Hi, we need a dancing robot for our spring range. It's for children from three up, sold in supermarkets and toy shops under our own name and built for us under contract. Switch it on and it plays a tune, flashes its lights, dances across the floor, moving its legs and arms. I want light in the eyes, chest, hands and head, and one simple on/off switch as the only control. It's a cheap toy, so cost decides most arguments. Plan on 200,000 a year.

The carton allows 220 mm in height, 170 mm in width and 110 mm in depth, however the limbs happen to stop. Keep it under 350 g with batteries in, because small children carry it about. It should get along at 30 mm/s or better on a smooth floor and play for 4 hours on one set of ordinary AA cells (up to 14.5 mm thick and 50.5 mm long). How many cells is up to you. Children will grab it while it runs: holding a leg mustn't break anything, and it should carry on when they let go. The same goes for lifting an arm or pushing it down. A foot has to survive a 60 N pull in any direction, and the top of the head a 100 N push. It must pass EN 71-1 and EN 62115, so watch the finger gaps and the battery compartment.

The factory is a plastics moulder with a hand assembly line. They run plain moulds that open in one direction, with no sliding cores, and their people work with screwdrivers and soldering irons. Don't plan on jigs that need skilled setting.

The designer's answer:

**What the brief asks in numbers**

I plan for 310 g with cells, which is 3.0 N of weight. The hard cases are a held leg, a 60 N pull on a foot, a 100 N push on the head, and 4 hours of play. Frame: fore and aft, height above the floor, and left and right of the middle.

**Getting it to dance**

1. **Shuffle, don't step.** To lift a foot, the robot must first lean over the other one, whose inner edge is 4.7 mm off centre. That takes another mechanism and invites falls. Driven wheels would move it with dead legs. So both feet stay down and swing in opposition on one-way rollers. A 3.5 mm crank works each leg 25 mm below the hip, and the ankle is 70 mm below it. Each foot travels 2 × 3.5 × 70/25 = 19.6 mm, or 39 mm of progress per crank turn.

2. **One motor for four limbs.** A motor for each arm adds 2 × 24 g and brings the toy to 358 g, over the limit. Instead, the driving link of each leg carries a ledge that presses down a lever on the arm. The arm rises, and its own weight brings it back.

3. **Two links per leg.** A single link would tip the sole by 8° each way. A second link of equal length, 21.5 mm behind the first, keeps it level.

**Fitting cells and motor into one belly**

4. **Three AA cells, lying across the back.** Running takes 1.8 W. Two cells would have to give 0.6 A, or 2.4 Ah over 4 hours, which is more than an alkaline AA gives at that current. Four need a bay 61 mm high. Three need 0.4 A and a bay 45.6 mm high. Upright cells need about 55 mm, which reaches down to where the belly is only some 23 mm deep behind the seam. The cells' outer faces already lie 24 mm behind it, and the gearbox stops them from moving forward.

5. **Motor upright.** A size 130 motor lying across, with its shaft, is 39 mm long. With gearbox walls it is 42 mm, but only 40.8 mm is free between the leg pivots. Standing up, it reaches into the neck and drives a crown gear.

6. **60:1 in three stages.** Stages of 10:30, 10:40 and 10:50 bring 3,600 rpm down to 60. Wheels alternate between acetal and nylon, so that unlike plastics mesh.

**Force, and what happens when a child holds on**

7. **Crank.** 0.7 mN m × 60 × 0.7 efficiency = 29 mN m. That gives 8.4 N at a crank pin and 3.0 N at the foot in mid-stroke. This equals the robot's whole weight, while rolling drag is a fraction of it.

8. **Shoulders.** A 9 g arm with its mass some 20 mm out needs about 1.8 mN m, or 0.25 N on its 7.2 mm lever.

9. **Slip clutch on the crankshaft.** Six ridges with 45° flanks are pressed by a 2.45 N/mm spring, which gives 12.5 N as they ride up. At 5.4 mm radius and friction of 0.2, it slips at 12.5 × 5.4 × 1.5 = 101 mN m. A held foot then feels about 10 N in mid-stroke. The motor's stall is estimated at 165 mN m at the crank, so the clutch lets go first.

10. **Pulled foot at dead centre.** Here the clutch can't help. 60 N at the ankle puts 60 × 70/25 = 168 N on the crank pin. The steel shaft is weakest at its 3.2 mm clip groove: 168 N × 9 mm / 3.2 mm³ gives about 470 MPa, within drawn C45 but without much to spare. The nylon drive link sees 60 × 45 / 70 mm³ = 39 MPa beside its slot. A pull at the sole, 20 mm lower, adds 60 × 20 / 21.5 = 56 N along the link and about 8 MPa, which comes near the limit of damp nylon. Pulled back, the slot's 2.6 mm front side also bends on the pin: 168 × 8 / 8 / 4.3 mm³ = 39 MPa more, which is past it.

11. **Forced arm.** The ledge stands on a 1.5 mm nylon leaf. I estimate that it gives 4 mm at 1.4 N. Upward, the arm simply leaves the ledge.

**Feet that grip one way**

12. **Rollers and pawls.** Each shoe has two 12 mm rollers with soft treads and a 12-tooth ratchet. The pawls fall in by their own weight, which saves four springs. A peg above each keeps it from tipping over when the toy is upside down.

**Shells, lights and finger gaps**

13. **Half shells.** Head, torso and arms part across the robot; shoes and legs part along it. Neck, link and ear openings lie on the seams, so no mould needs a sliding core. Walls are mostly 1.6 mm ABS.

14. **Lenses.** Clear blue ABS is smooth outside, with low pyramids inside to scatter the light; only the hand tips are fluted outside instead. Five LEDs light eyes, chest and hands; a sixth on the board, still to be drawn, is to light crown and ears.

15. **Crown support.** A 30 × 1.2 mm lip stands 2.15 mm into the window under each end. All 100 N at its edge gives 100 × 2.15 / 7.2 mm³ = 30 MPa.

16. **Gaps.** The link slots in belly and leg shells are 4.8 mm wide, too narrow for EN 71-1's 5 mm rod. A wall and a roof close each hip opening off from the links.

**Electrics and leads**

17. Board, speaker and switch sit in the head, where there is room for a 54 × 32 mm board. Supply, motor and body-lamp leads pass through the neck. Notched ribs keep them off the links, and hand leads enter each arm beside its pivot with slack.

18. Only the five lamps share a plug type. Every other lead has its own, so nobody on the line can swap them harmfully. A resettable fuse protects the cells.

**How it is made**

- Shells, gearbox, links, gears and lenses: injection moulded in two-plate moulds, which 200,000 sets a year pay for. At the neck holes and roller windows, the faces that shut on each other lean 3°.
- Treads: moulded TPE, stretched onto fluted seats.
- Crankshaft: 4 mm drawn hexagon, sawn and turned. The hexagon carries the torque without keys.
- Contacts: stamped and nickel plated. Springs: coiled.
- Bought: motor, cells, LEDs, 27 mm speaker, switch, connectors, 2 mm dowel pins, clips, and ST2.2 screws in two lengths.

**Order on the line**

1. Press the pinion on the motor; build up the crankshaft with clutch and clips.
2. Lay pins, gears, shaft and motor in the right gearbox half, close it with three screws and press on the cranks half a turn apart.
3. Lay pins, rollers, pawls and links in each outer shoe, close it and screw the leg shells over it. Hang the legs on the gearbox.
4. Set the drive in the torso front, then the arms with their levers under the ledges. Close the back with three screws.
5. Fit the back of the head and plug in the leads. Add ears and crown, plug in the eyes and close the face.
6. Put in the cells and draw the door shut. For service, the screws of head, torso and arms come out from behind.

**Check against the brief**

- Tune, lights, one switch: speaker, five LEDs and slide switch are in; the board's tune and lamp circuits aren't in the model yet.
- Cells of 14.5 × 50.5 mm: met, with 14.6 mm channels and 54 mm between contacts, which leaves 3.5 for the spring.
- Height 220 mm: met, 200.
- Width 170 mm: met, 143 with arms hanging and about 154 if both stood at 16°.
- Depth 110 mm: met, 79 with feet abreast and 99 at full stride.
- Mass 350 g: met by estimate, 310.
- Speed 30 mm/s: 39 in theory. The ratchet can lose 3.1 mm a step, which leaves 33. Both hold for fresh cells; at 1.2 V a cell, 33 × 3.6 / 4.5 = 26 is a miss, so the motor must be wound faster or geared down less. Tread slip and the loss of speed as the cells run down are to be tested.
- 4 hours: 0.4 A × 4 h = 1.6 Ah, about all an alkaline AA gives at that current and far more than zinc-carbon; to be tested with ordinary cells. The average draw must be worked out first, and the buyer asked whether alkaline will do.
- Held leg: the clutch covers it except near the ends of the stroke, where the parts must take the force. Slip torque depends on friction; to be tested.
- Arm lifted or pushed down: lifting is free; the leaf is to be tested.
- 60 N on a foot: missed in the drive link by calculation. Its slot needs thicker sides, and both links more thickness, as a sideways pull may leave a slight set in them. Fore and aft, the shaft comes near its limit; all to be tested.
- 100 N on the head: lips hold by calculation; the whole head is to be tested.
- EN 71-1 and EN 62115: slots are narrow enough, and the door needs a screwdriver and keeps its screw. Full tests to be done.
- Plain moulds and hand assembly: met, with simple hand presses for pinion, clutch parts and cranks.
- Cost: not costed; parts and line time must be priced before release. The many screws and hand-laid leads are its weak side.

Other trade-offs: the small gears keep a contact ratio of only about 1.1 at the crown with all play taken up, and the pawls work only when the toy is upright. The valleys between the lens pyramids stay sharp, which favours sparkle over toughness; they need rounding if the head push or a drop cracks a lens.

design.py (build123d, millimetres) builds the pieces and their assembly, and ends with product, the parts list, where each made piece names the folder of its shop programs. Its other words: bodies: what moves as one, the first standing still; joins: how the copies of a body hold; joints: a tree, each at 0 in the pose drawn; holds_by: the pair that keeps a setting, or hand, or load; stops: copies that meet at the end of a range; loops: pins that close a linkage; couples: gears, screws, belts and cables; followers: pushed along until they touch; rolls: how it runs on the floor; cables: drawn only; order: each copy with the way it comes from, and how far; show: about six seconds of the product at work; along: threaded on before the wire is fixed; yearly: how many are made in a year; spec: the ratings, loads, sizes and flows of such a product; drives: what moves each axis; tools: tool points with their payload. Part 1 of 3:

FILE: design.py
"""Dancing robot toy with lights: one motor shuffles both legs on one-way rollers and flaps both arms.

Every moulding leaves its mould along its own Z, and half shells meet at Z = 0. Head, torso and arms have X to the robot's left,
Y up and Z forward; gearbox, links and feet have X rearward, Y up and Z to the robot's left.
An outline is a list of corners (x, y) or (x, y, radius).
"""

import math
from bisect import bisect
from functools import cache
from itertools import accumulate, product as grid

from build123d import *


# Mouldings
DRAFT, RIB_DRAFT, SHUT_DRAFT = 1.0, 0.5, 3.0  # the last where the halves of a mould shut on each other
WALL, RIB, INSIDE_R = 1.6, 1.2, 0.8
STEP, PAD, HIGH_PAD = 0.5, 0.7, 1.3  # heights of panels and pads above or below the skin
PLAY = 0.15
FAR = 45  # beyond the skin of any half shell
FRONT, REAR, OUTER, INNER = 1, -1, 1, -1

# ST2.2 tapping screws in their bosses and wells
SCREW_D, SCREW_L, SHORT_SCREW_L = 2.2, 9.5, 6.5
PILOT_D, CLEAR_D, BOSS_D, WELL_D, WELL_TUBE_D, WELL_FLOOR, SPIGOT = 1.8, 2.4, 4.8, 4.7, 7.2, 1.6, 1.2

# Lenses: they stand proud of the skin, smooth outside, and have a field of low pyramids inside, within a plain rim
LENS_OUT, LENS_RIM, CHEST_SEAT = -1.7, 1.4, 0.3
FACET_PITCH, FACET_TIP, FACET_ROOT = 4.0, 0.25, 0.75  # tips and roots lie so deep in the inner face; one pitch for all lenses
PEG_D, PEG_HOLE_D, PEG_HEAD_D, PEG_HEAD_H, PEG_PAD_D = 2.4, 2.55, 3.8, 0.9, 5.6  # staked from inside

# Head, about its centre
HEAD_AT = (0, 3, 158)
BROW = {FRONT: [(21, 23.5, 6), (31, 33, 10), (32, 46)], REAR: [(20, 13.5, 16), (31, 32, 20), (32, 46)]}
FIELD = {FRONT: [(33, -34, 3), (26.5, -17, 20), (25.5, -4), (31, 20.5), (41.5, 29.5, 3), (41.5, 47)],
         REAR: [(36, -31.5, 9), (44, -6, 30), (44, 18, 20), (41.5, 30), (41.5, 47)]}
CHIN = [(17.5, -32, 2), (24, -27, 3), (19.5, -7)]
MOUTH = [(17.8, -22.6, 1), (19.8, -16.5, 1)]
VISOR = [(22, -10.6, 85), (39.4, -4.2, 1), (39.3, 8, 50), (38.2, 19, 1), (26.9, 25.6, 0.6), (21.4, 18.5, 0.6)]
VISOR_WINDOW = [(18, -7.5, 40), (31, -4, 1), (31, 17, 1), (27.5, 20.5, 1), (23, 15.5, 1)]
VISOR_PEG, VISOR_PAD_Z = (35, 6), 25
EYE, EYE_STRAP_W, EYE_SOCKET_Z = (16.5, 5), 6, 25.5
CROWN_W, CROWN_FRONT, CROWN_REAR, CROWN_R = 41.6, 19.5, 27, 3
CROWN_OUT, CROWN_RISE, CROWN_T = -0.7, 1.3, 2.6
CROWN_TAB_L, CROWN_TAB_X, CROWN_TAB_T = 16, 24.5, 1.3
CROWN_SEAT_L, CROWN_SEAT_W = 30, 2  # the lip under each end of the crown
CROWN_SEAT_R, CROWN_SEAT_TOP = 70, {FRONT: 32.5, REAR: 26.6}  # its arch
EAR_D, EAR_RIM_X, EAR_TIP_X, EAR_WALL = 44, 50.4, 57.3, 2
EAR_TAB_X, EAR_TAB_T, EAR_TAB_W, EAR_TAB_R, EAR_KEY_Y = 43.2, 1.4, 11, 23.4, 21.6
SHELF_T = 1.7  # the ribs that take a push on crown and ears
HEAD_SCREWS, HEAD_JOINT_Z = [(34.5, 26.5), (30.5, -25.5)], 5
SPEAKER_AT, SOUND_HOLE_D, SOUND_RINGS = (0, -1), 1.9, (6.2, 11)
SPEAKER_D, SPEAKER_RIM_T, SPEAKER_H, SPEAKER_Z = 27, 2.2, 5.5, -31.2
SWITCH_AT, SWITCH_WINDOW, SWITCH_SLOT, SWITCH_TRAVEL = (0, -22.5), (10.4, 7), (7, 4.4), 3
SWITCH_Z, SWITCH_HOLES, SWITCH_PLATE_T = -22.8, 15, 0.5  # mounting of an SS12F15 slide switch
BOARD_AT, BOARD_Z, BOARD_SIZE, BOARD_CORNER, BOARD_T, BOARD_HOLE_X = (0, 7), -20, (54, 32), 2, 1.6, 22.5
SOCKETS = {"cells": (-19.5, -11.5), "switch": (-9, -11.5), "motor": (0, -11.5), "speaker": (9, -11.5), "chest": (18, -11.5),
           "right hand": (-18, 12), "right eye": (-9, 12), "left eye": (9, 12), "left hand": (18, 12)}
# Only the five lamps, whose poles are alike, share a plug: each other lead has a JST series and count of poles of its own. The middle pole of three is empty.
LAMP_PLUG, OWN_PLUGS = ("PH", 2), {"cells": ("XH", 3), "switch": ("PH", 3), "motor": ("XH", 2), "speaker": ("ZH", 2)}
JST = {"ZH": dict(code="ZR-3.4", housing="ZHR", amps=1, pitch=1.5, pin=0.5, hole=0.7, end=1.5, across=(-2.2, 1.3), height=4.5, mated=5.6),
       "PH": dict(code="PH-K", housing="PHR", amps=2, pitch=2, pin=0.7, hole=0.75, end=1.95, across=(-2.8, 1.7), height=6, mated=8),
       "XH": dict(code="XH-A", housing="XHP", amps=3, pitch=2.5, pin=0.9, hole=1, end=2.45, across=(-3.4, 2.35), height=7, mated=9.8)}
SOCKET_WALL, SOCKET_FLOOR, SOCKET_TAIL, PLUG_KEY_W = 0.5, 1.2, 3.4, 0.9  # one wall and one key for all series

# Neck: half width, depth to front and rear, corner radius; heights above the floor
NECK_BASE, NECK, NECK_FLANGE, SKIRT = (22, 21, 17), (19, 18.6, 14), (21, 20.6, 16), (23.3, 22.8, 18)
NECK_BASE_TOP, NECK_FLANGE_Y, NECK_TOP = 116.3, 118.2, 119.7
SKIRT_GATE_W, SKIRT_GATE_H, SKIRT_GATE_IN = 3.6, 1, 0.7  # the land of each head half's gate, under the skirt's overhang
COLLAR_X, COLLAR_TOP, COLLAR_DEPTH = (18.5, 25), 115.6, {FRONT: 14, REAR: 20.5}

# Torso, about the floor under it
CHEST_PLATE = [(12, 47, 2), (17.5, 56, 20), (21.5, 71.5, 2), (29, 74.5, 10), (37, 79, 2), (37, 107.3), (19.5, 109, 1), (14, 105.2, 1)]
CHEST_LENS = [(17.2, 75.6, 1.5), (27.1, 83.5, 1.5), (26.9, 93, 1.5), (18.3, 101, 1.5)]
CHEST_WINDOW = [(16, 78.2, 1), (19.2, 81, 1), (19.2, 96, 1), (16.5, 98.4, 1)]
CHEST_STRAP_X, CHEST_PEG, CHEST_PAD_Z = (2.2, 8.5), (22.8, 88.3), 27.5
CHEST_LAMP, CHEST_SOCKET_Z = (0, 94), 27.5
SHOULDER = (42.5, 99.5)
LOBE_R, LOBE_FACE_R, LOBE_GAP, LOBE_EDGE_Z, LOBE_TOP_Z = 12.4, 10.3, 3, 9.6, 12.4
SHOULDER_JOINT_Z, BELLY_SCREW = -LOBE_GAP - SPIGOT, (0, 44.7)
LINK_SLOT_W = 4.8  # in belly and leg shells: too narrow for the 5 mm rod of EN 71-1
HIP_OPENING, HIP_OPENING_DEPTH = [(38, 38), (38, 57), (30, 61)], {FRONT: 4, REAR: 7.5}  # its outer corners
GUARD_TOP = 62.7  # a wall and a roof shut the hip opening off from the links
CLIP_NOTCH = (1.4, 1, 3.5)  # a rib's notch for leads: mouth, bottom and depth
ROOF_CLIP, SIDE_CLIP_X, SIDE_CLIP_YS = (24, 108.8), 30.6, (80, 97)  # under each shoulder and beside the bay
LEDGE_ROOM, LEDGE_ROOM_Z = [(31, 95, 1), (35.2, 95, 1), (35.2, 103.3, 1.5), (31, 103.3, 1)], 9.2  # relief for the ledge where front cap and wall meet
LINK_SLOT_DEPTH, LINK_SLOT_TOP = {FRONT: 21.7, REAR: 15}, {FRONT: 58, REAR: 55.5}  # their ends stop a leg that is forced
CRADLE_X, CRADLE_Y, CRADLE_Z, CHEEKS_Y = 6.5, (44, 96.5), 16, (62, 72)  # ribs that hook over and under the gearbox
DOOR = [(5.8, 48.6, 2), (6.5, 53.5, 1), (22.5, 53.5, 3), (28.7, 57.2, 1.5), (29.5, 64, 30), (29.5, 95, 60), (28.4, 105.3, 1.5)]
DOOR_GAP, DOOR_T, DOOR_SEAT, DOOR_LEDGE = 0.2, 1.4, 1.65, 3.1
DOOR_BED, DOOR_BED_Z = [(7.2, 47.2, 2), (7.8, 52.1, 1), (42, 52.1), (42, 106.8)], -11.3  # the wall is doubled under the door's edge
DOOR_RIB_X, DOOR_RIB_Y = 13, (61, 100)  # ribs that hold the cells down
DOOR_YOKE, DOOR_SHIELD = [(17, 89.5, 0.6), (22.3, 104, 0.6)], [(7.8, 69.5, 1), (10.5, 72.5, 1), (10.5, 89.9, 0.6)]
DOOR_BEAD_L, DOOR_BEAD_W, DOOR_BEAD_YS = 57.6, 1.2, (77.8, 82)
DOOR_TAB_X, DOOR_TAB_TOP, DOOR_TAB_T = (8, 14), 107.2, 1.2
DOOR_SCREW, DOOR_SEAT_Z, DOOR_TUBE_D, DOOR_SCREW_L = (0, 52.4), -19.5, 6.8, 6
NUT_AF, NUT_H = 4, 1.6  # ISO 4032 M2
# The screw stays with the door (IEC 62115): a DIN 6799 1.5 clip rides on its waist, and it lifts the door as it is undone
DOOR_WAIST_D, DOOR_WAIST_L, DOOR_CLIP_D, DOOR_CLIP_T = 1.5, 2.9, 4, 0.4

# Bay for three AA cells (IEC R6, 14.5 x 50.5 at most), which lie across the back
CELL_D, CELL_L, CELL_PITCH, CELL_Y, CELL_Z, CHANNEL_W = 14.3, 50.3, 15.5, 80.6, -17, 14.6
BAY_X, BAY_WALL, BAY_LAND, BAY_FLOOR_Z = 27.4, 1.3, 0.7, CELL_Z + CELL_D / 2
BAY_Y = (CELL_Y - CELL_PITCH - CHANNEL_W / 2, CELL_Y + CELL_PITCH + CHANNEL_W / 2)
CONTACT_T, CONTACT_HALF, CONTACT_H, CONTACT_CORNER = 0.38, 7, 10.8, 3.5
KEEPER_W, KEEPER_H, KEEPER_T, DIVIDER_H = 3.4, 3, 1.2, 4.5  # all below the round of the largest cell
TAG_AT, TAG_W, TAG_L, TONGUE_L, TAG_HOLE_D = 3.9, 3.1, 5.6, 3.8, 1
TAG_BEND_Y, TAG_BEND_R = -1.15, 0.3  # tags are bent over behind the floor
CELL_SPRING = dict(wire=0.4, outer=4.6, active_coils=3, free_length=7.5, fitted_length=round(2 * (BAY_X - CONTACT_T) - CELL_L, 2))

# Arm, about its shoulder
DISC_HALF, DISC_WALL, PIVOT_BORE, ARM_HUB_D = LOBE_GAP - PLAY, 1.3, 5.15, 8.4
ARM_RANGE = (-15.8, 106.5)  # from the belly to the top of the torso; the motor works it from -12 to 16
LEVER, LEVER_D, LEVER_TIP_Z = (-7.2, -2.5), 2.4, 7.9  # it turns inside the front cap
WIRE_HOLE, WIRE_HOLE_D = (-1.3, 7.2), 4.2  # under the rear cap
PIP_D, PIP_H = 2, 0.7  # on top of the shoulder
ARM_SCREW, ARM_JOINT_Z = (15, -10.8), -1.5
CUFF = [(15.8, -23.3, 0.8), (31, -28, 0.8), (31, -7.8, 0.8), (14.3, -13.8, 0.8)]
CUFF_SLOTS, CUFF_SLOT_W = [((22.2, -17.3), 9.4), ((18.1, -17.8), 7.4)], 2
ELBOW_PAD = {FRONT: [(14.2, -12.5, 0.6), (28, -7.5, 0.6), (22.5, -3.2, 0.6), (13.6, -9, 0.6)], REAR: [(20.5, -11.3, 0.6), (28, -8.8, 0.6), (22.5, -3.8, 0.6), (17.2, -8, 0.6)]}
HAND_X, HAND_D, HAND_TIP_Y, HAND_WALL, HAND_RIBS = 16.2, 14, -40.3, 1.4, 16
WRIST_Y, HAND_FLANGE_D, HAND_FLANGE_T, HAND_KEY_W = -29.5, 15.6, 1.2, 1.2
HAND_FLANGE_Y = WRIST_Y + WALL + 0.1
HAND_LAMP_Y = HAND_FLANGE_Y + HAND_FLANGE_T + 1.4

# Gear train, 60:1
MODULE, PRESSURE_ANGLE, BACKLASH, CENTRE_PLAY = 0.5, 20, 0.05, 0.05
PINION_TEETH, CROWN_TEETH, MIDDLE_TEETH, OUTPUT_TEETH = 10, 30, 40, 50
# Long teeth and close fits: with all play taken up, each mesh keeps a contact ratio of 1.1 or more
PINION_SHIFT, PINION_TIP_D, WHEEL_SHIFT, WHEEL_ADDENDUM, DEDENDUM = 0.35, 6.2, -0.25, 1.15, 1.4
PIN_D, PIN_BORE, PIN_SEAT, GEAR_PIN_L, FOOT_PIN_L = 2, 2.2, 2.1, 24, 30  # ISO 2338
PIN_END_PLAY, CLOSE_FIT, TIGHT_SEAT = 0.25, 0.15, 1.95  # gears, journals and links run in close fits; the seats of gear and ankle pins grip them
HIP, CRANK_BACK, CRANK_DROP, CRANK_THROW, STAY_GAP, LINK_L = (-18, 90), 6.5, 25, 3.5, 21.5, 70
CRANK_AT, CROWN_AT, STAY_HIP = (HIP[0] + CRANK_BACK, HIP[1] - CRANK_DROP), (-3, 78.4), (HIP[0] + STAY_GAP, HIP[1])
HIP_RANGE = [round(math.degrees(math.acos((CRANK_BACK + way * CRANK_THROW) / math.hypot(CRANK_BACK, CRANK_DROP)) - math.atan2(CRANK_DROP, CRANK_BACK)), 1) for way in (1, -1)]
CROWN_RING, CROWN_FLANKS = (7.4, 8.5), [(0.43, 1.1), (0.25, 1.66)]  # tooth width at tip and root, inside and outside
CROWN_Z, CROWN_FLOAT = dict(end=-9.5, back=-4.7, root=-3.25, tip=-2.2, hub=6.8), dict(end=0.05, hub=0.35)  # the mesh pushes its end against a boss; at the hub the nylon has room to swell
MIDDLE_Z, MIDDLE_DISH = dict(end=-9.5, wheel=-8.4, pinion=-5.4, top=3.2), (2.4, 7.9, 1.3)  # the dish: its two radii and its depth
GATE_PIP, GATE_PIP_D = (4.6, 0), 2  # in the dish, where the gate's vestige turns clear of the gearbox
OUTPUT_Z, CLUTCH_Z, CLUTCH_H, CLUTCH_RING, CLUTCH_TEETH = (-1.2, 1.8), -3.2, 0.7, (4.4, 6.6), 6
SHAFT_AF, SHAFT_L, SHAFT_GRIP, JOURNAL_D, COLLAR_D = 4, 40, 0.04, 7, 8.4
SPRING_SEAT_Z = 9.2
CLUTCH_SPRING = dict(wire=0.8, outer=9, active_coils=3, free_length=11.8, fitted_length=round(SPRING_SEAT_Z - OUTPUT_Z[1], 2))
CLIP_D, CLIP_T, GROOVE_D, GROOVE_W, SHAFT_CHAMFER = 7, 0.6, 3.2, 0.65, 0.5  # DIN 6799 3.2: two clips take the clutch spring's thrust
SHAFT_ROOM_D = 4.9  # clears the corners of the shaft, whose grooves bear 200 N on a crank pin
CRANK_D, CRANK_HUB_D, CRANK_PIN_D, CRANK_CORE_D, CRANK_WEB_Z = 13, 7.8, 4.4, 1.8, (19.1, 21.3)
CRANK_LEAD, CRANK_PIN_SHORT = 0.7, 0.3  # the parallel link rides up the web's chamfer; the pin ends inside its link, clear of the hip guard
MOTOR_D, MOTOR_FLATS, MOTOR_L, MOTOR_BOSS_D, MOTOR_SHAFT_L, MOTOR_TAGS = 20.4, 15.4, 25.1, 6.15, 11.8, (7.6, 1.7)  # size 130
MOTOR_Y, PINION_Y = CROWN_AT[1] + 14.5, (CROWN_AT[1] + 5.8, CROWN_AT[1] + 10.3)
GEARBOX = [(8.3, 49.7, 8), (8.3, 92, 2), (6.4, 95, 2), (6.4, 119.7, 2), (-12.4, 119.7, 2), (-12.4, 107, 1), (-18.6, 104, 3.5), (-18.6, 96.5, 1),
           (-27.5, 88.3, 10), (-31.8, 70, 6), (-25, 49.7, 14)]
GEARBOX_HALF, GEARBOX_WALL, BEARING_Z = 12.5, 1.5, 14.4
GEARBOX_SCREWS, GEARBOX_JOINT_Z = [(3.8, 58.5), (-27.3, 70), (-14.5, 101)], 4.5
TAG_SLOT_HALF, TAG_SLOT_DEPTH, TAG_LIP = 2.7, MOTOR_TAGS[0] + 1.6, 0.6  # the slot for the motor's tags has a lip that leans
GEARBOX_TIES = (0, 180, 142)  # directions of the ties from boss to wall
POST_D, POST_SHOULDER_D, POST_FILLET, POST_CORE_Z, WASHER_HEAD_D = 6, 8, 0.4, 17.5, 8  # the hip screw reaches past the root of its post
POST_PAD, POST_PAD_Z = [(-23.5, 83, 3), (7.9, 83, 3), (7.9, 91.8, 2), (4.6, 97, 2), (-17.4, 97, 2), (-23.5, 91.4, 2)], 14  # the wall is doubled under the hip posts
SPUR, SPUR_HALF = [(1, 49.9), (15.8, 49.9), (15.8, 51.1), (14.3, 51.1), (14.3, 53.7), (15.8, 53.7), (15.8, 55.9), (5, 55.9)], 1.6  # traps the door nut

# Links, about their hips
LINK_T, LINK_HUB_D, LINK_HUB_HALF, LINK_EYE_D = 3.8, 9, 3, 6.4
# The flat ledge presses the arm's lever down, and lies furthest onto it at the end of that stroke.
# It stands on a leaf, which gives way by 4 at 1.4 N when the arm is pushed against it.
LEDGE_W, LEDGE_H, LEDGE_FORWARD, LEDGE_TIP_X, LEAF_T, LEAF_ROOT_X = 2.2, 2.4, 5.9, 38.6, 1.5, -4.2
LEDGE = (-LEDGE_FORWARD - HIP[0], SHOULDER[1] + LEVER[1] + LEVER_D / 2 + LEDGE_H / 2 - 0.1 - HIP[1])
LEAF_Y = (LEDGE[1] - LEAF_T / 2, LEDGE[1] + LEAF_T / 2)
DRIVE_LINK = [(-3, -73, 2.4), (3, -73, 2.4), (13.4, -59, 6), (13.4, -13, 8), (4, 3.5, 3), (LEAF_ROOT_X + LEAF_T, 3.5, 0.8), (LEAF_ROOT_X + LEAF_T, LEAF_Y[0], 1), (LEDGE[0], LEAF_Y[0]),
              (LEDGE[0], LEAF_Y[1]), (LEAF_ROOT_X, LEAF_Y[1], 2.5), (LEAF_ROOT_X, -3, 6), (1.6, -19, 8), (1.6, -32, 8), (2.7, -40, 8), (6.9, -51, 6), (6.9, -57.5, 4), (-3, -67, 3)]
STAY = [(-3, -73, 2.4), (3, -73, 2.4), (3, -64, 4), (5, -56, 4), (5, -40, 3), (-0.1, -35, 3), (3, 3, 2.7), (-3, 3, 2.7), (-7.1, -10, 8), (-7.1, -61, 6), (-3, -68, 3)]

# Foot, about the floor under its seam
FOOT_X, SOLE_Y, TOE_WELT_Y, HEEL_WELT_Y, WELT_W = 23.5, 1, 13.6, 19, 1
ANKLES = [(x, y - LINK_L) for x, y in (HIP, STAY_HIP)]
ANKLE_SLOT, SEAT_D = (-18, 9.5), 4.4
TREAD_BORE, FLUTES = 5.9, 8  # a tread is stretched onto its fluted seat
SHOE_SCREWS, SHOE_JOINT_Z = [(-29.5, 9), (32, 8)], -1.5
TREAD_D, TREAD_Z, ROLLER_D, RATCHET, RATCHET_TEETH, RATCHET_HALF = 12, (2.2, 7.2), 6.4, (3.7, 4.6), 12, 2
AXLES = [(-17, TREAD_D / 2), (19, TREAD_D / 2)]
PAWL_AT, PAWL_T, PAWL_HUB_D = (8, 7.5), 2.6, 4.6  # from its axle
PAWL_STOP, PAWL_STOP_D, PAWL_LIFT = (-6.7, 1.1), 2.4, 12  # from its pin: keeps the pawl from falling over
PAWL = [(-7.7, -3.74), (-5.5, -2.7), (1, -1.6), (-0.6, 1.9), (-7.7, -2.3, 0.5)]
LEG_ARCH = [(-45, -2), (50, -2), (50, 33), (30, 29.5, 4), (24.5, 23, 12), (18.5, 6.5, 2), (-8.3, 6.5, 2), (-15.5, 22.5, 25), (-23.5, 30.5, 5), (-45, 36)]
LEG_TOP = [(-24, 38), (-8, 41.6, 40), (24, 53), (24, 62), (-24, 62)]  # across the leg, under the belly
LEG_ROOF = {OUTER: [(0, 42.9), (22, 42.6), (22, 44.5), (0, 44.2)], INNER: [(0, 42.9), (-8, 40.2), (-22, 37), (-22, 46), (0, 46)]}
LEG_SLOT = (-17.5, 12.6)  # for the links
LEG_SCREWS, LEG_JOINT_Z = [(-16.5, 36), (20.5, 35.5)], -3.5
LEG_PEGS, LEG_PEG_D, LEG_PEG_Z = [(-2, 10.3), (11, 10.3)], 3, 16.6
KNEE_PAD, HEEL_PAD = [(12, 26), (11, 38.5, 6), (6, 42.3, 4)], [(8, 31.5, 0.6), (7, 38.5, 0.6)]
ANKLE_DISC, ANKLE_RING_D, ANKLE_CAP_D = (6, 17.5), 20, 15
LEG_BEADS = {OUTER: [((-5.5, 42.3), 13, 3.6), ((1.5, 36.5), 9, 2.9)], INNER: [((-3, 21.3), 12, 4.4), ((-4, 32.5), 7, 3)]}

# Sculpted forms. A row is: place along the form, its two edges at the parting, its depth toward -Z and +Z, and how much of the
# fullness holds there. Fullness: powers of the section (2 is an ellipse) across and in depth, at the low and at the high edge.
HEAD_ROWS = [(0, -39.5, 40.3, 36, 37, 1), (20, -37.6, 38.4, 35, 35, 1), (35, -33.2, 33.6, 31.3, 30.2, 0.9), (43, -28.2, 28.6, 26.7, 25.6, 0.6), (48, -23.3, 23.3, 22.8, 22.8, 0.1)]
FORMS = {
    "head": dict(along="X", shut=True, full={FRONT: (2.7, 2.5, 2.2, 2.2), REAR: (2.5, 2.4, 2.5, 2.4)},
                 rows=[(-x, *rest) for x, *rest in HEAD_ROWS[:0:-1]] + HEAD_ROWS),
    "torso": dict(along="Y", shut=True, full={FRONT: (3.0, 2.8) * 2, REAR: (4.3, 1.8) * 2},
                  rows=[(42, -7, 7, 6, 7, 0.3), (44, -17, 17, 14.5, 16.5, 0.5), (48.5, -26, 26, 23, 24.3, 0.7), (57, -33.5, 33.5, 29.9, 30.8, 0.95), (68, -38, 38, 32.2, 34.2, 1),
                        (80, -39.5, 39.5, 32.6, 34.9, 1), (94, -38.2, 38.2, 31.8, 32.6, 1), (105, -35, 35, 29, 28.6, 1), (111, -32, 32, 25.3, 25, 1), (113.5, -29, 29, 22.3, 22.3, 1)]),
    "arm": dict(along="Y", shut=True, full={FRONT: (2.7, 2.7) * 2, REAR: (2.7, 2.7) * 2},
                rows=[(WRIST_Y, 5.5, 26.6, 10, 10, 1), (-25.5, 3.8, 27.8, 11.1, 11.1, 1), (-19.5, 2.7, 28.1, 11.6, 11.6, 1), (-13.5, 2.5, 26.8, 11.2, 11.2, 0.8),
                      (-9, 2.4, 23.6, 10.2, 10.2, 0.5), (-5, 2.3, 20.4, 9.2, 9.2, 0.2), (1, 2.2, 17.4, 7.8, 7.8, 0), (6.5, 3.5, 11, 4.6, 4.6, 0)]),
    "shoe": dict(along="Y", shut=True, full={OUTER: (5, 2.4, 5.5, 2.6), INNER: (5, 2.4, 5.5, 2.6)},
                 rows=[(SOLE_Y, -40, 39, 18.8, 18.8, 1), (13, -39.5, 38.5, 18.3, 18.3, 1), (19.5, -35.5, 36.8, 17.3, 17.3, 0.9), (26, -27, 29.5, 14.2, 14.2, 0.7), (29.5, -19.5, 21, 9, 9, 0.5)]),
    "leg": dict(along="Y", shut=False, full={OUTER: (3.4, 2.6, 3.6, 2.35), INNER: (3.4, 2.6) * 2},
                rows=[(4, -34, 38, 21.2, 21.2, 1), (18, -31.5, 35.5, 20.8, 20.8, 1), (32, -25, 29, 18, 17.8, 1), (42, -20, 22.5, 13.5, 12.8, 1), (54, -14, 15, 8, 6.5, 1)]),
}

# Bought electrics
LAMP_LEG_X, LAMP_LEG_L, MOTOR_TAG_L, SPEAKER_TAG, WIRE_D = 1.25, 4, 4.5, (3, -10, 3.4), 0.9
KNOB, SWITCH_PIN_PITCH, SWITCH_PIN_Z = (3.4, 4, 11), 3, 8.5  # the knob stands 2 proud of the head
FUSE_D, FUSE_T, FUSE_PITCH, FUSE_LEAD_L = 7.4, 3, 5.1, 8.5


# ---------------------------------------------------------------- outlines and plain solids

def slope(degrees):
    return math.tan(math.radians(degrees))


def polar(radius, degrees, at=(0, 0)):
    return at[0] + radius * math.cos(math.radians(degrees)), at[1] + radius * math.sin(math.radians(degrees))


def bearing(a, b):
    """The direction from a to b in degrees."""
    return math.degrees(math.atan2(b[1] - a[1], b[0] - a[0]))


def box(x0, x1, y0, y1, r=0):
    return [(x0, y0, r), (x1, y0, r), (x1, y1, r), (x0, y1, r)]


def pad(at, w, h, r=0):
    return box(at[0] - w / 2, at[0] + w / 2, at[1] - h / 2, at[1] + h / 2, r)


def flipped(corners):
    return [(-x, *rest) for x, *rest in corners]


def whole(half):
    """A symmetric outline from its half on +X."""
    return half + flipped(half)[::-1]


def twins(places):
    return [(way * x, y) for x, y in places for way in (1, -1)]


def contour(corners, grow=0.0, z=0.0):
    """An outline as a wire at the height z, moved outward by grow."""
    points = [Vector(c[0], c[1], z) for c in corners]
    sense = math.copysign(1, sum(a.cross(b).Z for a, b in zip(points, points[1:] + points[:1])))
    turns = []
    for k, point in enumerate(points):
        a, b = (point - points[k - 1]).normalized(), (points[(k + 1) % len(points)] - point).normalized()
        bend, inward = math.atan2(a.cross(b).Z, a.dot(b)), (b - a).normalized()
        convex = math.copysign(1, bend) * sense
        point -= inward * (convex * grow / math.cos(bend / 2))
        if radius := sum(corners[k][2:]):
            radius = max(radius + convex * grow, 0.2)
            reach = radius * math.tan(abs(bend) / 2)
            turns.append((point - a * reach, point + inward * (radius / math.cos(bend / 2) - radius), point + b * reach))
        else:
            turns.append((point,))
    edges = []
    for turn, following in zip(turns, turns[1:] + turns[:1]):
        if len(turn) > 1:
            edges.append(Edge.make_three_point_arc(*turn))
        edges.append(Edge.make_line(turn[-1], following[0]))
    return Wire(edges)


def prism(corners, z0, z1, draft=RIB_DRAFT, grow=0.0):
    """An outline drawn from z0 to z1. It narrows by the draft, or widens if that is negative."""
    if not draft:
        return Solid.extrude(Face(contour(corners, grow, z0)), (0, 0, z1 - z0))
    return Solid.make_loft([contour(corners, grow, z0), contour(corners, grow - abs(z1 - z0) * slope(draft), z1)], ruled=True)


def pin(at, d, z0, z1, draft=RIB_DRAFT):
    """A round pin of the diameter d at z0, drafted like a prism."""
    plane, length = Plane((*at, z0), x_dir=(0.6, 0.8, 0), z_dir=(0, 0, z1 - z0)), abs(z1 - z0)
    return Solid.make_cone(d / 2, d / 2 - length * slope(draft), length, plane) if draft else Solid.make_cylinder(d / 2, length, plane)


def hexagon(across_flats, at=(0, 0)):
    return [polar(across_flats / math.sqrt(3), 60 * k, at) for k in range(6)]


def arch(half, depth, r, y0, y1, side, x=0.0, past=1.0, draft=RIB_DRAFT):
    """A drafted block that stands on the parting and is rounded about Y."""
    block = prism(box(x - half, x + half, y0, y1), -side * past, side * depth, draft)
    return block.fillet(r, block.edges().filter_by(Axis.Y).sort_by(Axis.Z, reverse=side > 0)[:2])


def archway(half, depth, r, y0, y1, side, past=4.0):
    """A hole for the neck that is open to the parting. Its flanks lean, and come in to half where its corners begin"""
    flare = (depth - r + past) * (slope(SHUT_DRAFT) - slope(RIB_DRAFT))
    return arch(half + flare, depth, r, y0, y1, side, past=past, draft=SHUT_DRAFT)


def spun(points, at=(0, 0)):
    """A solid of revolution about Z from corners (radius, z, rounding)."""
    return Pos(*at) * Rot(0, 0, 127) * Solid.revolve(Plane.XZ * Face(contour(points)), 360, Axis.Z)


def beyond(side, start=0.0, depth=12.0):
    """The room on the other side of the parting."""
    return prism(pad((0, 40), 140 + depth, 190 + depth), -side * start, -side * depth, 0)


# ---------------------------------------------------------------- sculpted forms

def between(rows, k, t):
    """The row at the share t of the way from row k to the next, on curves that pass through all rows and never overshoot."""
    steps = [math.hypot(b[0] - a[0], max(abs(v - u) for u, v in zip(a[1:5], b[1:5]))) for a, b in zip(rows, rows[1:])]
    rates = [[(v - u) / h for u, v in zip(a, b)] for a, b, h in zip(rows, rows[1:], steps)]
    slopes = [rates[0], *([2 * p * q / (p + q) if p * q > 0 else 0 for p, q in zip(a, b)] for a, b in zip(rates, rates[1:])), rates[-1]]
    return [(1 + 2 * t) * (1 - t) ** 2 * a + t * (1 - t) ** 2 * steps[k] * p + t * t * (3 - 2 * t) * b + t * t * (t - 1) * steps[k] * q
            for a, b, p, q in zip(rows[k], rows[k + 1], slopes[k], slopes[k + 1])]


def blend(rows, keys, key):
    """The row at a key, on the straight line between its neighbours."""
    k = min(max(bisect(keys, key) - 1, 0), len(rows) - 2)
    return [u + (v - u) * (key - keys[k]) / (keys[k + 1] - keys[k]) for u, v in zip(rows[k], rows[k + 1])]


@cache
def fine_rows(name, inset):
    """Close rows of a form, drawn in by inset square to its skin, and their places."""
    given = FORMS[name]["rows"]
    rows = [between(given, k, i / 16) for k in range(len(given) - 1) for i in range(16)] + [given[-1]]
    places, pick = [row[0] for row in rows], min if inset > 0 else max
    end = inset if FORMS[name]["shut"] else -inset
    moved = [t + end * (1 - 2 * (t - places[0]) / (places[-1] - places[0])) for t in places]

    def drawn_in(t):
        ball = [(blend(rows, places, t + along), across) for across, along in (polar(inset, a) for a in range(-90, 91, 5))]
        return [t, *(way * pick(way * row[i] - across for row, across in ball) for i, way in ((1, -1), (2, 1), (3, 1), (4, 1))), blend(rows, places, t)[5]]

    return [drawn_in(t) for t in moved], moved


def section(name, side, inset, t):
    """A form at the place t: its middle, half width, depth, reach past the parting, tilt for draft, and powers."""
    rows, places = fine_rows(name, inset)
    _, low, high, *depths, share = blend(rows, places, t)
    tilt = slope(DRAFT) * (1 - 2 * (t - places[0]) / (places[-1] - places[0]))
    return (high + low) / 2, (high - low) / 2, depths[side > 0], 0.6 + 0.1 * inset, tilt, [2 + (n - 2) * share for n in FORMS[name]["full"][side]]


@cache
def skin(name, side, inset=0.0, count=15):
    """The smooth half body of a form on one side of its parting, drawn in by inset, with draft all round."""
    rows, _ = fine_rows(name, inset)
    run = [0, *accumulate(math.hypot(b[0] - a[0], max(abs(v - u) for u, v in zip(a[1:5], b[1:5]))) for a, b in zip(rows, rows[1:]))]
    vector = (lambda t, u, v: Vector(t, u, side * v)) if FORMS[name]["along"] == "X" else (lambda t, u, v: Vector(u, t, side * v))
    wires = []
    for t in (blend(rows, run, run[-1] * k / (count - 1))[0] for k in range(count)):
        middle, half, deep, past, tilt, powers = section(name, side, inset, t)
        curve = []
        for k in range(241):
            c, s = polar(-1, -180 * k / 240)
            p, q = powers[:2] if c < 0 else powers[2:]
            v = (deep + past) * (s if 0 < k < 240 else 0) ** (2 / q) - past
            curve.append((middle + (half - slope(DRAFT) * v) * math.copysign(abs(c) ** (2 / p), c), v))
        lengths = [0, *accumulate(map(math.dist, curve, curve[1:]))]
        points = [vector(t + tilt * v, u, v) for u, v in (blend(curve, lengths, lengths[-1] * k / 12) for k in range(13))]
        ways = [vector(tilt * way, slope(2 * DRAFT), way).normalized() * (lengths[-1] / 12) for way in (1, -1)]
        wires.append(Wire([Edge.make_spline(points, ways, parameters=list(range(13)), scale=False), Edge.make_line(points[-1], points[0])]))
    return Solid.make_loft(wires)


def depth(name, side, inset, x, y):
    """The Z of a form's skin over (x, y)."""
    t, u = (x, y) if FORMS[name]["along"] == "X" else (y, x)
    v = tilt = 0
    for _ in range(4):
        middle, half, deep, past, tilt, powers = section(name, side, inset, t - tilt * v)
        p, q = powers[:2] if u < middle else powers[2:]
        v = (deep + past) * max(1 - abs((u - middle) / (half - slope(DRAFT) * v)) ** p, 0) ** (1 / q) - past
    return side * v


def crest(inset, x, z):
    """The Y of the top of the head over (x, z)."""
    side, v = FRONT if z > 0 else REAR, abs(z)
    tilt = section("head", side, inset, x)[4]
    middle, half, deep, past, _, (_, _, p, q) = section("head", side, inset, x - tilt * v)
    return middle + (half - slope(DRAFT) * v) * (1 - ((v + past) / (deep + past)) ** q) ** (1 / p)


def draped(name, side, inset, outline, least):
    """A flat outline laid on a form; past the form's edge it runs on at the height least."""
    edges = []
    for edge in outline.order_edges():
        count = math.ceil(edge.length / 3) + 1
        points = [edge @ (k / count) for k in range(count + 1)]
        heights = [side * math.hypot(max(side * depth(name, side, inset, p.X, p.Y), 0), least) for p in points]
        edges.append(Edge.make_spline([(p.X, p.Y, z) for p, z in zip(points, heights)], parameters=[k / count for k in range(count + 1)]))
    return Wire(edges)


def flanked(name, side, corners, low, high):
    """A prism for a step in a form from the inset low, outside the outline, to high, inside it. Its flank slopes there."""
    run = math.copysign(abs(high - low) / 2 + 0.45, low - high)
    inner, outer = max(low, high) + 0.55, min(low, high) - 0.35
    wires = [contour(corners, 1.4 * run, -3 * side), draped(name, side, inner, contour(corners, run), 2.5),
             draped(name, side, outer, contour(corners, -run), 3.5), contour(corners, -1.6 * run, side * FAR)]
    return Solid.make_loft(wires, ruled=True)


def raised(name, side, height, *tools):
    """Panels that stand on a form within the tools."""
    return skin(name, side, -height) & Part(list(tools))


def sunk(name, side, deep, *tools):
    """What a form loses where it is recessed within the tools."""
    return Part(list(tools)) - skin(name, side, deep)


def coved(room, axis, end):
    """A room with its corners rounded round the face that lies first (0) or last (-1) along the axis; those on the parting stay."""
    face = room.faces().sort_by(axis)[end]
    return room.fillet(INSIDE_R, [edge for edge in face.edges() if abs(edge.center().Z) > 2 * INSIDE_R])


def hollow(room, side, features):
    """The inside of a half shell and all beyond its parting, less its bosses and ribs."""
    return room + beyond(side) - features


def facets(height, corners):
    """The room under the pyramids of a lens with that outline; height(deep, x, y) is the Z so deep in its inner face."""
    reach, step, floor = contour(corners, -LENS_RIM).bounding_box(), FACET_PITCH / 2, -9
    columns = range(math.floor(reach.min.X / step - 0.1), math.ceil(reach.max.X / step + 0.1) + 1)
    lines = range(math.floor(reach.min.Y / step - 0.1), math.ceil(reach.max.Y / step + 0.1) + 1)
    node = {(i, j): (i * step, j * step, height(FACET_TIP if (i + j) % 2 else FACET_ROOT, i * step, j * step)) for i, j in grid(columns, lines)}
    polygons = []
    for i, j in grid(columns[:-1], lines[:-1]):
        ring = [node[i, j], node[i + 1, j], node[i + 1, j + 1], node[i, j + 1]]
        a, b, c, d = ring[1:] + ring[:1] if (i + j) % 2 else ring
        polygons += [[a, b, c], [a, c, d]]
    rims = [[node[i, j] for i in columns] for j in (lines[0], lines[-1])] + [[node[i, j] for j in lines] for i in (columns[0], columns[-1])]
    polygons += [[*rim, (*rim[-1][:2], floor), (*rim[0][:2], floor)] for rim in rims]
    polygons.append([(*point[:2], floor) for point in (rims[0][0], rims[0][-1], rims[1][-1], rims[1][0])])
    field = Solid(Shell([Face(Wire.make_polygon(points)) for points in polygons]))
    return field & prism(corners, floor + 1, FAR + 5, 0, -LENS_RIM)


# ---------------------------------------------------------------- screw joints

def pilot(at, z, side):
    """The cored hole for a tapping screw that enters at z."""
    return spun([(0, z), (PILOT_D / 2 + 0.3, z), (PILOT_D / 2 + 0.03, z + side * 0.3), (PILOT_D / 2 - FAR * slope(RIB_DRAFT), z + side * FAR), (0, z + side * FAR)], at)


def boss(at, z, side):
    """A boss from z to the wall on that side, cored to the wall."""
    return pin(at, BOSS_D, z, z + side * (FAR - 1), -RIB_DRAFT) - pilot(at, z, side)


def well_tube(at, z, side):
    """The tube round a screw well; its end takes the boss that ends at z."""
    return pin(at, WELL_TUBE_D, z - side * SPIGOT, side * FAR, -RIB_DRAFT)


def well(at, z, side):
    """The boss's seat with its lead-in, the screw's hole and the well for its head."""
    seat, mouth = BOSS_D / 2 + 0.1, SPIGOT + 0.1
    steps = [(0, -mouth), (seat + 0.3, -mouth), (seat, 0.4 - mouth), (seat, 0), (CLEAR_D / 2, 0), (CLEAR_D / 2, WELL_FLOOR), (WELL_D / 2, WELL_FLOOR),
             (WELL_D / 2 + FAR * slope(RIB_DRAFT), FAR), (0, FAR)]
    return spun([(r, z + side * h) for r, h in steps], at)


def lamp_socket(at, d, z):
    """The tube that holds an LED behind a lens, and its bore."""
    return pin(at, d + 2 * RIB, z, FAR, -RIB_DRAFT), spun([(0, z - 1), (d / 2 + 0.2, z - 1), (d / 2 + 0.2, z), (d / 2 + 0.08, z + 0.5), (d / 2 + 0.08, z + 3), (d / 2 + 0.33, FAR), (0, FAR)], at)


def pegs(name, places, z, staked):
    """The pegs of a lens, with their heads as staked or as moulded."""
    length = PEG_HEAD_H * (PEG_HEAD_D / PEG_D) ** 2
    shanks = [pin(at, PEG_D, depth(name, FRONT, -STEP, *at), z - (0 if staked else length), 0) for at in places]
    return shanks + [pin(at, PEG_HEAD_D, z, z - PEG_HEAD_H, 0) for at in places if staked]


# ---------------------------------------------------------------- head

CROWN = box(-CROWN_W / 2, CROWN_W / 2, -CROWN_FRONT, CROWN_REAR, CROWN_R)  # in plan, Y rearward
CROWN_FIELD = box(0.3 - CROWN_W / 2, CROWN_W / 2 - 0.3, -CROWN_FRONT, CROWN_REAR, CROWN_R)  # clear of the legs
CROWN_TAB_TOP = round(crest(WALL, CROWN_TAB_X, CROWN_TAB_L / 2) - 0.1, 2)
SKIRT_Y = NECK_BASE_TOP + 0.1 - HEAD_AT[2]


def skirt(side, size, y0, y1, grow=0.0, past=1.0):
    half, deep, r = size
    return arch(half + grow, deep + grow + side * HEAD_AT[1], r + grow, y0, y1, side, past=past)


def skirt_gate(side):
    """The middle of the gate's land, which is trimmed level with the skirt's lowest edge."""
    return 0, SKIRT_Y, side * (SKIRT[1] + side * HEAD_AT[1] - SKIRT_GATE_IN)


def crown_seat(side):
    """The lip that takes a push on an end of the crown. It is arched like that edge, and level along the pull, so that the crown slides in."""
    top, z = CROWN_SEAT_TOP[side], side * ((CROWN_FRONT if side == FRONT else CROWN_REAR) - CROWN_SEAT_W)
    centre = (0, top - CROWN_SEAT_R)
    ring = pin(centre, 2 * CROWN_SEAT_R, z, side * FAR, -RIB_DRAFT) - pin(centre, 2 * (CROWN_SEAT_R - RIB), z, side * FAR)
    return ring & prism(pad((0, top), CROWN_SEAT_L, CROWN_SEAT_L), z, side * FAR, -RIB_DRAFT)


def head_openings(side):
    """Crown window, neck hole and ear holes: notches that are open to the parting."""
    window = whole([(CROWN_W / 2, -CROWN_FRONT, CROWN_R), (CROWN_W / 2 + CROWN_REAR * slope(RIB_DRAFT), 0), (CROWN_W / 2, CROWN_REAR, CROWN_R - 0.3)])
    crown = Plane.XZ.reverse() * prism(window, 22, FAR, 0, PLAY) - crown_seat(side)
    ears = [Rot(0, way * 90, 0) * pin((0, 0), EAR_D + 2 * PLAY, EAR_TAB_X + 1, EAR_TIP_X, 0) for way in (1, -1)]
    half, deep, r = (size + 0.2 for size in NECK)
    return [crown, archway(half, deep + side * HEAD_AT[1], r, SKIRT_Y - 2, SKIRT_Y + 5, side), *ears]


def head_body(side):
    """A half of the head with its cheeks, brow and neck skirt, before it is hollowed."""
    field, recesses = flanked("head", side, whole(FIELD[side]), -STEP, 0), [flanked("head", side, whole(BROW[side]), 0, STEP)]
    if side == FRONT:
        field -= flanked("head", side, whole(CHIN), 0, -STEP)
        recesses += [prism(whole(VISOR), 10, FAR + 1, 0, PLAY + 0.05), flanked("head", side, whole(MOUTH), -STEP, STEP)]
    with BuildPart() as body:
        add(skin("head", side, -STEP))
        add(sunk("head", side, 0, field), mode=Mode.SUBTRACT)
        add(sunk("head", side, STEP, *recesses), mode=Mode.SUBTRACT)
        add([skirt(side, SKIRT, SKIRT_Y, SKIRT_Y + 12), beyond(side, 0.3, 9)])
        with Locations(skirt_gate(side)):
            Box(SKIRT_GATE_W, WALL / 2, SKIRT_GATE_H, align=(Align.CENTER, Align.MIN, Align.CENTER))
    return body.part


def head_room(side, features):
    """The inside of a half of the head, with the grooves and keys for the ears' tabs, the shelves for the crown's and the lip under its end."""
    shelf_y, rib_x = CROWN_TAB_TOP - CROWN_TAB_T - 0.2, EAR_TAB_X - PLAY
    ribs = [box(CROWN_W / 2 + 0.8, 38, shelf_y - SHELF_T, shelf_y), box(EAR_TAB_X + EAR_TAB_T + PLAY, 56, -32, 32)]
    ribs += [box(rib_x - SHELF_T, rib_x, way * 19.5, way * 34) for way in (1, -1)]
    ribs = [prism(corners, 0, side * FAR, -RIB_DRAFT) for rib in ribs for corners in (rib, flipped(rib))]
    keys = [box(rib_x - 0.5, EAR_TAB_X + EAR_TAB_T + 0.7, way * EAR_KEY_Y, way * (EAR_KEY_Y + RIB)) for way in (1, -1)]
    ribs += [prism(corners, side * (EAR_TAB_W / 2 + PLAY), side * FAR, -RIB_DRAFT) for key in keys for corners in (key, flipped(key))]
    return hollow(skin("head", side, WALL) + skirt(side, SKIRT, SKIRT_Y + WALL, SKIRT_Y + 14, -WALL, 2), side, [*ribs, crown_seat(side), *features])


def make_head_front():
    sockets, bores = zip(*(lamp_socket(at, 5, EYE_SOCKET_Z) for at in twins([EYE])))
    straps = [prism(pad(at, EYE_STRAP_W, 50), 20, FAR + 2, 0) + pin(at, 5 + 2 * RIB + 1, 20, FAR + 2, 0) for at in twins([EYE])]
    inside = [*(boss(at, HEAD_JOINT_Z, FRONT) for at in twins(HEAD_SCREWS)), *sockets, *(pin(at, PEG_PAD_D, VISOR_PAD_Z, FAR, -DRAFT) for at in twins([VISOR_PEG]))]
    with BuildPart() as shell:
        add(head_body(FRONT))
        add(head_room(FRONT, inside), mode=Mode.SUBTRACT)
        add(head_openings(FRONT), mode=Mode.SUBTRACT)
        add(prism(whole(VISOR_WINDOW), 22, FAR, 0) - straps, mode=Mode.SUBTRACT)
        add([*bores, *(pin(at, PEG_HOLE_D, 20, FAR, 0) for at in twins([VISOR_PEG]))], mode=Mode.SUBTRACT)
    return shell.part


def board_holes():
    return twins([(BOARD_HOLE_X, BOARD_AT[1])])


def switch_holes():
    return twins([(SWITCH_HOLES / 2, SWITCH_AT[1])])


def make_head_rear():
    seat = spun([(SPEAKER_D / 2 - 1, -FAR), (SPEAKER_D / 2 - 1 + 0.01, SPEAKER_Z), (SPEAKER_D / 2 + 0.1, SPEAKER_Z), (SPEAKER_D / 2 + 0.2, SPEAKER_Z + SPEAKER_RIM_T),
                 (SPEAKER_D / 2 + RIB, SPEAKER_Z + SPEAKER_RIM_T), (SPEAKER_D / 2 + RIB + 0.3, -FAR)], SPEAKER_AT)
    switch_seat = prism(pad(SWITCH_AT, SWITCH_HOLES + BOSS_D, SWITCH_WINDOW[1] + 2 * RIB, 4), SWITCH_Z, -FAR, -DRAFT) - [pilot(at, SWITCH_Z, REAR) for at in switch_holes()]
    inside = [*(well_tube(at, HEAD_JOINT_Z, REAR) for at in twins(HEAD_SCREWS)), *(boss(at, BOARD_Z, REAR) for at in board_holes()), seat, switch_seat]
    with BuildPart() as shell:
        add(head_body(REAR))
        add(head_room(REAR, inside), mode=Mode.SUBTRACT)
        add(head_openings(REAR), mode=Mode.SUBTRACT)
        add([well(at, HEAD_JOINT_Z, REAR) for at in twins(HEAD_SCREWS)], mode=Mode.SUBTRACT)
        add(prism(pad(SWITCH_AT, *SWITCH_WINDOW, 0.6), SWITCH_Z - RIB, -FAR, -DRAFT), mode=Mode.SUBTRACT)
        with BuildSketch(Plane.XY.offset(SWITCH_Z + 1)):
            with Locations(SWITCH_AT):
                Rectangle(*SWITCH_SLOT)
            with Locations(SPEAKER_AT):
                Circle(SOUND_HOLE_D / 2)
                for radius in SOUND_RINGS:
                    with PolarLocations(radius, 8):
                        Circle(SOUND_HOLE_D / 2)
        extrude(amount=-FAR, mode=Mode.SUBTRACT)
    return shell.part


def lens(name, half, seat, peg, pad_z, staked):
    """A lens that lies in a recess on the front of a form."""
    with BuildPart() as part:
        add(raised(name, FRONT, -LENS_OUT, prism(whole(half), 12, FAR, 0)))
        add(skin(name, FRONT, seat - PLAY), mode=Mode.SUBTRACT)
        add(pegs(name, twins([peg]), pad_z, staked))
        lands = [pin(at, PEG_D + 2 * LENS_RIM, 0, FAR, 0) for at in twins([peg])]
        add(facets(lambda deep, x, y: depth(name, FRONT, seat - PLAY - deep, x, y), whole(half)) - lands, mode=Mode.SUBTRACT, clean=False)
    return part.part


def make_visor(staked=True):
    return lens("head", VISOR, STEP, VISOR_PEG, VISOR_PAD_Z, staked)

def crown_height(under, x, y):
    """The crown follows the head and rises toward its middle."""
    along = (2 * y + CROWN_FRONT - CROWN_REAR) / (CROWN_FRONT + CROWN_REAR)
    return crest(CROWN_OUT + under, x, -y) + CROWN_RISE * (1 - along ** 2)


def crown_mound(under):
    """All that lies so far under the crown's face, with Z up."""
    across, along = [CROWN_W * k / 7 for k in range(-4, 5, 2)], [-CROWN_FRONT - 1 + (CROWN_FRONT + CROWN_REAR + 2) * k / 6 for k in range(7)]
    top = Face.make_surface_from_array_of_points([[Vector(x, y, crown_height(under, x, y)) for x in across] for y in along], 0.02, min_deg=3, max_deg=5)
    return Solid.extrude(top, (0, 0, -20))


def make_crown_lens():
    tab = box(CROWN_W / 2 - 1.2, CROWN_TAB_X, -CROWN_TAB_L / 2, CROWN_TAB_L / 2, 0.5)
    foot, root = pad((CROWN_W / 2 - 0.6, 0), 1.4, CROWN_TAB_L + 0.2), pad((CROWN_W / 2 - 0.75, 0), 1.4, CROWN_TAB_L + 0.4)
    legs = [[contour(hand(foot), z=CROWN_TAB_TOP - CROWN_TAB_T), contour(hand(root), z=crest(-STEP, CROWN_W / 2, CROWN_TAB_L / 2))] for hand in (list, flipped)]
    with BuildPart() as crown:
        add(crown_mound(0) & prism(CROWN, 22, FAR, DRAFT * 0.6, 0.08))
        add(crown_mound(CROWN_T), mode=Mode.SUBTRACT)
        add([Solid.make_loft(ends, ruled=True) for ends in legs])
        add([prism(corners, CROWN_TAB_TOP - CROWN_TAB_T, CROWN_TAB_TOP, 0) for corners in (tab, flipped(tab))])
        add(facets(lambda deep, x, y: crown_height(CROWN_T - deep, x, y), CROWN_FIELD), mode=Mode.SUBTRACT, clean=False)
    return crown.part


EAR_EDGE = (EAR_D / 2 - 0.8, EAR_RIM_X - EAR_TAB_X + 0.6)  # where the dome starts
EAR_H = EAR_TIP_X - EAR_TAB_X
EAR_BALL = (EAR_EDGE[0] ** 2 + (EAR_H - EAR_EDGE[1]) ** 2) / (2 * (EAR_H - EAR_EDGE[1]))


def ear_height(under, x, y=0.0):
    return EAR_H - EAR_BALL + math.sqrt((EAR_BALL - under) ** 2 - x * x - y * y)


def make_ear_dome():
    r, inner = EAR_D / 2, EAR_D / 2 - WALL
    with BuildPart() as ear:
        with BuildSketch(Plane.XZ) as wall:
            with BuildLine():
                Polyline((inner, ear_height(EAR_WALL, inner)), (inner + 0.1, 0), (r, 0), (r - 0.1, EAR_RIM_X - EAR_TAB_X), EAR_EDGE)
                RadiusArc(EAR_EDGE, (0, EAR_H), -EAR_BALL)
                Line((0, EAR_H), (0, EAR_H - EAR_WALL))
                RadiusArc((0, EAR_H - EAR_WALL), (inner, ear_height(EAR_WALL, inner)), EAR_BALL - EAR_WALL)
            make_face()
            fillet(wall.vertices().sort_by_distance((inner, ear_height(EAR_WALL, inner)))[0], EAR_WALL / 2)
        revolve()
        with BuildSketch():
            Rectangle(EAR_TAB_W, 2 * EAR_D)
            Circle(EAR_TAB_R, mode=Mode.INTERSECT)
            Circle(r - 1, mode=Mode.SUBTRACT)
        extrude(amount=EAR_TAB_T)
        add(facets(lambda deep, x, y: ear_height(EAR_WALL - deep, x, y), pad((0, 0), 2 * inner + 0.6, 2 * inner + 0.6, inner)), mode=Mode.SUBTRACT, clean=False)
    return ear.part


# ---------------------------------------------------------------- torso

GUARD_X = FOOT_X + LINK_SLOT_W / 2


def lobe(at, side, inset=0.0):
    """The shoulder cap: a short barrel with a domed face."""
    r, edge, top = LOBE_R - inset, LOBE_EDGE_Z - inset, LOBE_TOP_Z - inset
    face = [] if inset else [(LOBE_FACE_R - 0.6, edge - 0.3), (LOBE_FACE_R - 1, edge)]
    corners = [(0, -1.2 - inset), (r, -1.2 - inset), (r - 0.4, edge - 0.6, 2 - inset / 2), *face, (r * 0.4, top, 12), (0, top)]
    return spun([(x, side * z, *rest) for x, z, *rest in corners], at)


def torso_openings(side):
    """Neck bore and openings for the legs: notches that are open to the parting."""
    bore = archway(*(size - WALL for size in NECK), 107.5, NECK_TOP + 3, side)
    link_slot = box(FOOT_X - LINK_SLOT_W / 2, FOOT_X + LINK_SLOT_W / 2, 37, LINK_SLOT_TOP[side])
    hip = [(GUARD_X + WALL, HIP_OPENING[0][1]), *HIP_OPENING, (GUARD_X + WALL, HIP_OPENING[1][1])]
    legs = [prism(corners, -side * 0.5, side * reach) for shape, reach in ((hip, HIP_OPENING_DEPTH[side]), (link_slot, LINK_SLOT_DEPTH[side]))
            for corners in (shape, flipped(shape))]
    return [bore, *legs]


def arm_gaps(side):
    """The ways of the arms' discs and of the pips on them."""
    return [pin(at, 2 * r, -side * past, side * half, DRAFT) for at in twins([SHOULDER]) for r, past, half in ((LOBE_R + 0.5, 0.5, LOBE_GAP), (LOBE_R + PIP_H + 0.3, 0.4, PIP_D / 2 + 0.3))]


def hip_guards(side):
    """Ribs that make a closed pocket of each hip opening, so that no finger reaches the links through it."""
    x, roof = GUARD_X + (WALL - RIB) / 2, GUARD_TOP - RIB
    guard = [(x, 40), (x + RIB, 40), (x + RIB, roof), (FAR, roof), (FAR, GUARD_TOP), (x, GUARD_TOP)]
    return [prism(corners, 0, side * FAR, -RIB_DRAFT) for corners in (guard, flipped(guard))]


def notch(at, z, side, turn=0.0, size=CLIP_NOTCH):
    """A notch in the edge of a rib that starts at z; unturned, it runs along X."""
    mouth, bottom, deep = size
    half = [(mouth / 2, z - side), (mouth / 2, z), (bottom / 2, z + side * deep)]
    return Pos(*at) * Rot(0, 0, turn) * Location(Plane.YZ) * prism(whole(half), -RIB, RIB, 0)


def roof_clips(side):
    """Ribs under the shoulders. The front ones take the hands' leads and the rear ones the cells'; each shuts the other's notch."""
    foot = ROOF_CLIP[1] - (2.6 if side == FRONT else 4.6)
    return [prism(box(x - RIB / 2, x + RIB / 2, foot, NECK_BASE_TOP), 0, side * FAR, -RIB_DRAFT) - notch((x, y), 0, side) for x, y in twins([ROOF_CLIP])]


def torso_body(side):
    """A half of the torso with its shoulder caps, collar and neck, before it is hollowed."""
    collar = box(*COLLAR_X, 108, COLLAR_TOP, 0.8)
    with BuildPart() as body:
        add(skin("torso", side))
        if side == FRONT:
            add(raised("torso", side, STEP, flanked("torso", side, whole(CHEST_PLATE), 0, -STEP)))
            add(sunk("torso", side, CHEST_SEAT, prism(whole(CHEST_LENS), 10, FAR, 0, PLAY)), mode=Mode.SUBTRACT)
        add([lobe(at, side) for at in twins([SHOULDER])])
        add([arch(*NECK_BASE, 110, NECK_BASE_TOP, side), arch(*NECK, 112, NECK_FLANGE_Y + 0.7, side, past=1.1), arch(*NECK_FLANGE, NECK_FLANGE_Y, NECK_TOP + 0.3, side, past=1.2)])
        add([prism(corners, -side, side * COLLAR_DEPTH[side], DRAFT) for corners in (collar, flipped(collar))])
        add(beyond(side, 0.3, 9))
    return body.part


def torso_room(side, inset=WALL):
    with BuildPart() as room:
        add([skin("torso", side, inset), *(lobe(at, side, inset) for at in twins([SHOULDER]))])
        add(arch(*(size - inset for size in NECK_BASE), 107, NECK_BASE_TOP - inset, side, past=2))
        add([*torso_openings(side), *arm_gaps(side)])
        if side == FRONT:
            add([prism(corners, 1, LEDGE_ROOM_Z) for corners in (LEDGE_ROOM, flipped(LEDGE_ROOM))])
    return room.part


def gearbox_room():
    """What the gearbox takes up, in the torso's frame."""
    return Rot(0, 90, 0) * prism(GEARBOX, -GEARBOX_HALF - 0.1, GEARBOX_HALF + 0.1, 0, 0.05)


def make_torso_front():
    socket, bore = lamp_socket(CHEST_LAMP, 3, CHEST_SOCKET_Z)
    straps = [prism(corners, 20, FAR + 2, 0) for corners in (box(*CHEST_STRAP_X, 70, 105), flipped(box(*CHEST_STRAP_X, 70, 105)))] + [pin(CHEST_LAMP, 3 + 2 * RIB + 0.8, 20, FAR + 2, 0)]
    cradle = [prism(box(way * CRADLE_X - RIB / 2, way * CRADLE_X + RIB / 2, *CRADLE_Y), CRADLE_Z, FAR, -RIB_DRAFT) - gearbox_room() for way in (1, -1)]
    cheeks = [prism(pad((way * (GEARBOX_HALF + 2.2), y), 4, RIB - 0.1), 23, FAR, -RIB_DRAFT) for way in (1, -1) for y in CHEEKS_Y]
    inside = [*(boss(at, SHOULDER_JOINT_Z, FRONT) for at in twins([SHOULDER])), boss(BELLY_SCREW, 0, FRONT), socket, *cradle, *cheeks, *hip_guards(FRONT), *roof_clips(FRONT),
              *(pin(at, PEG_PAD_D, CHEST_PAD_Z, FAR, -DRAFT) for at in twins([CHEST_PEG]))]
    with BuildPart() as shell:
        add(torso_body(FRONT))
        add(hollow(torso_room(FRONT), FRONT, inside), mode=Mode.SUBTRACT)
        add(prism(whole(CHEST_WINDOW), 22, FAR, 0) - straps, mode=Mode.SUBTRACT)
        add([bore, *(pin(at, PEG_HOLE_D, 20, FAR, 0) for at in twins([CHEST_PEG]))], mode=Mode.SUBTRACT)
    return shell.part


def cell_rows():
    return [CELL_Y + k * CELL_PITCH for k in (-1, 0, 1)]


def contact_places():
    """The end of the bay and the height of the plus contact, the minus contact and the two bridges."""
    low, middle, high = cell_rows()
    return [(-1, low), (1, high), (1, (low + middle) / 2), (-1, (middle + high) / 2)]


def tag_places():
    """Where the tags of the contacts pass through the floor of the bay."""
    return [(way * (BAY_X - CONTACT_T / 2), y - way * TAG_AT) for way, y in contact_places()]


def bay(grow=0.0):
    """Its floor is rounded into the long walls; the contacts stand in the corners at its ends."""
    room = prism(box(-BAY_X, BAY_X, *BAY_Y), BAY_FLOOR_Z + grow, -FAR, -RIB_DRAFT, grow)
    return room.fillet(BAY_WALL / 2 + grow, room.edges().filter_by(Axis.X).sort_by(Axis.Z)[-2:])
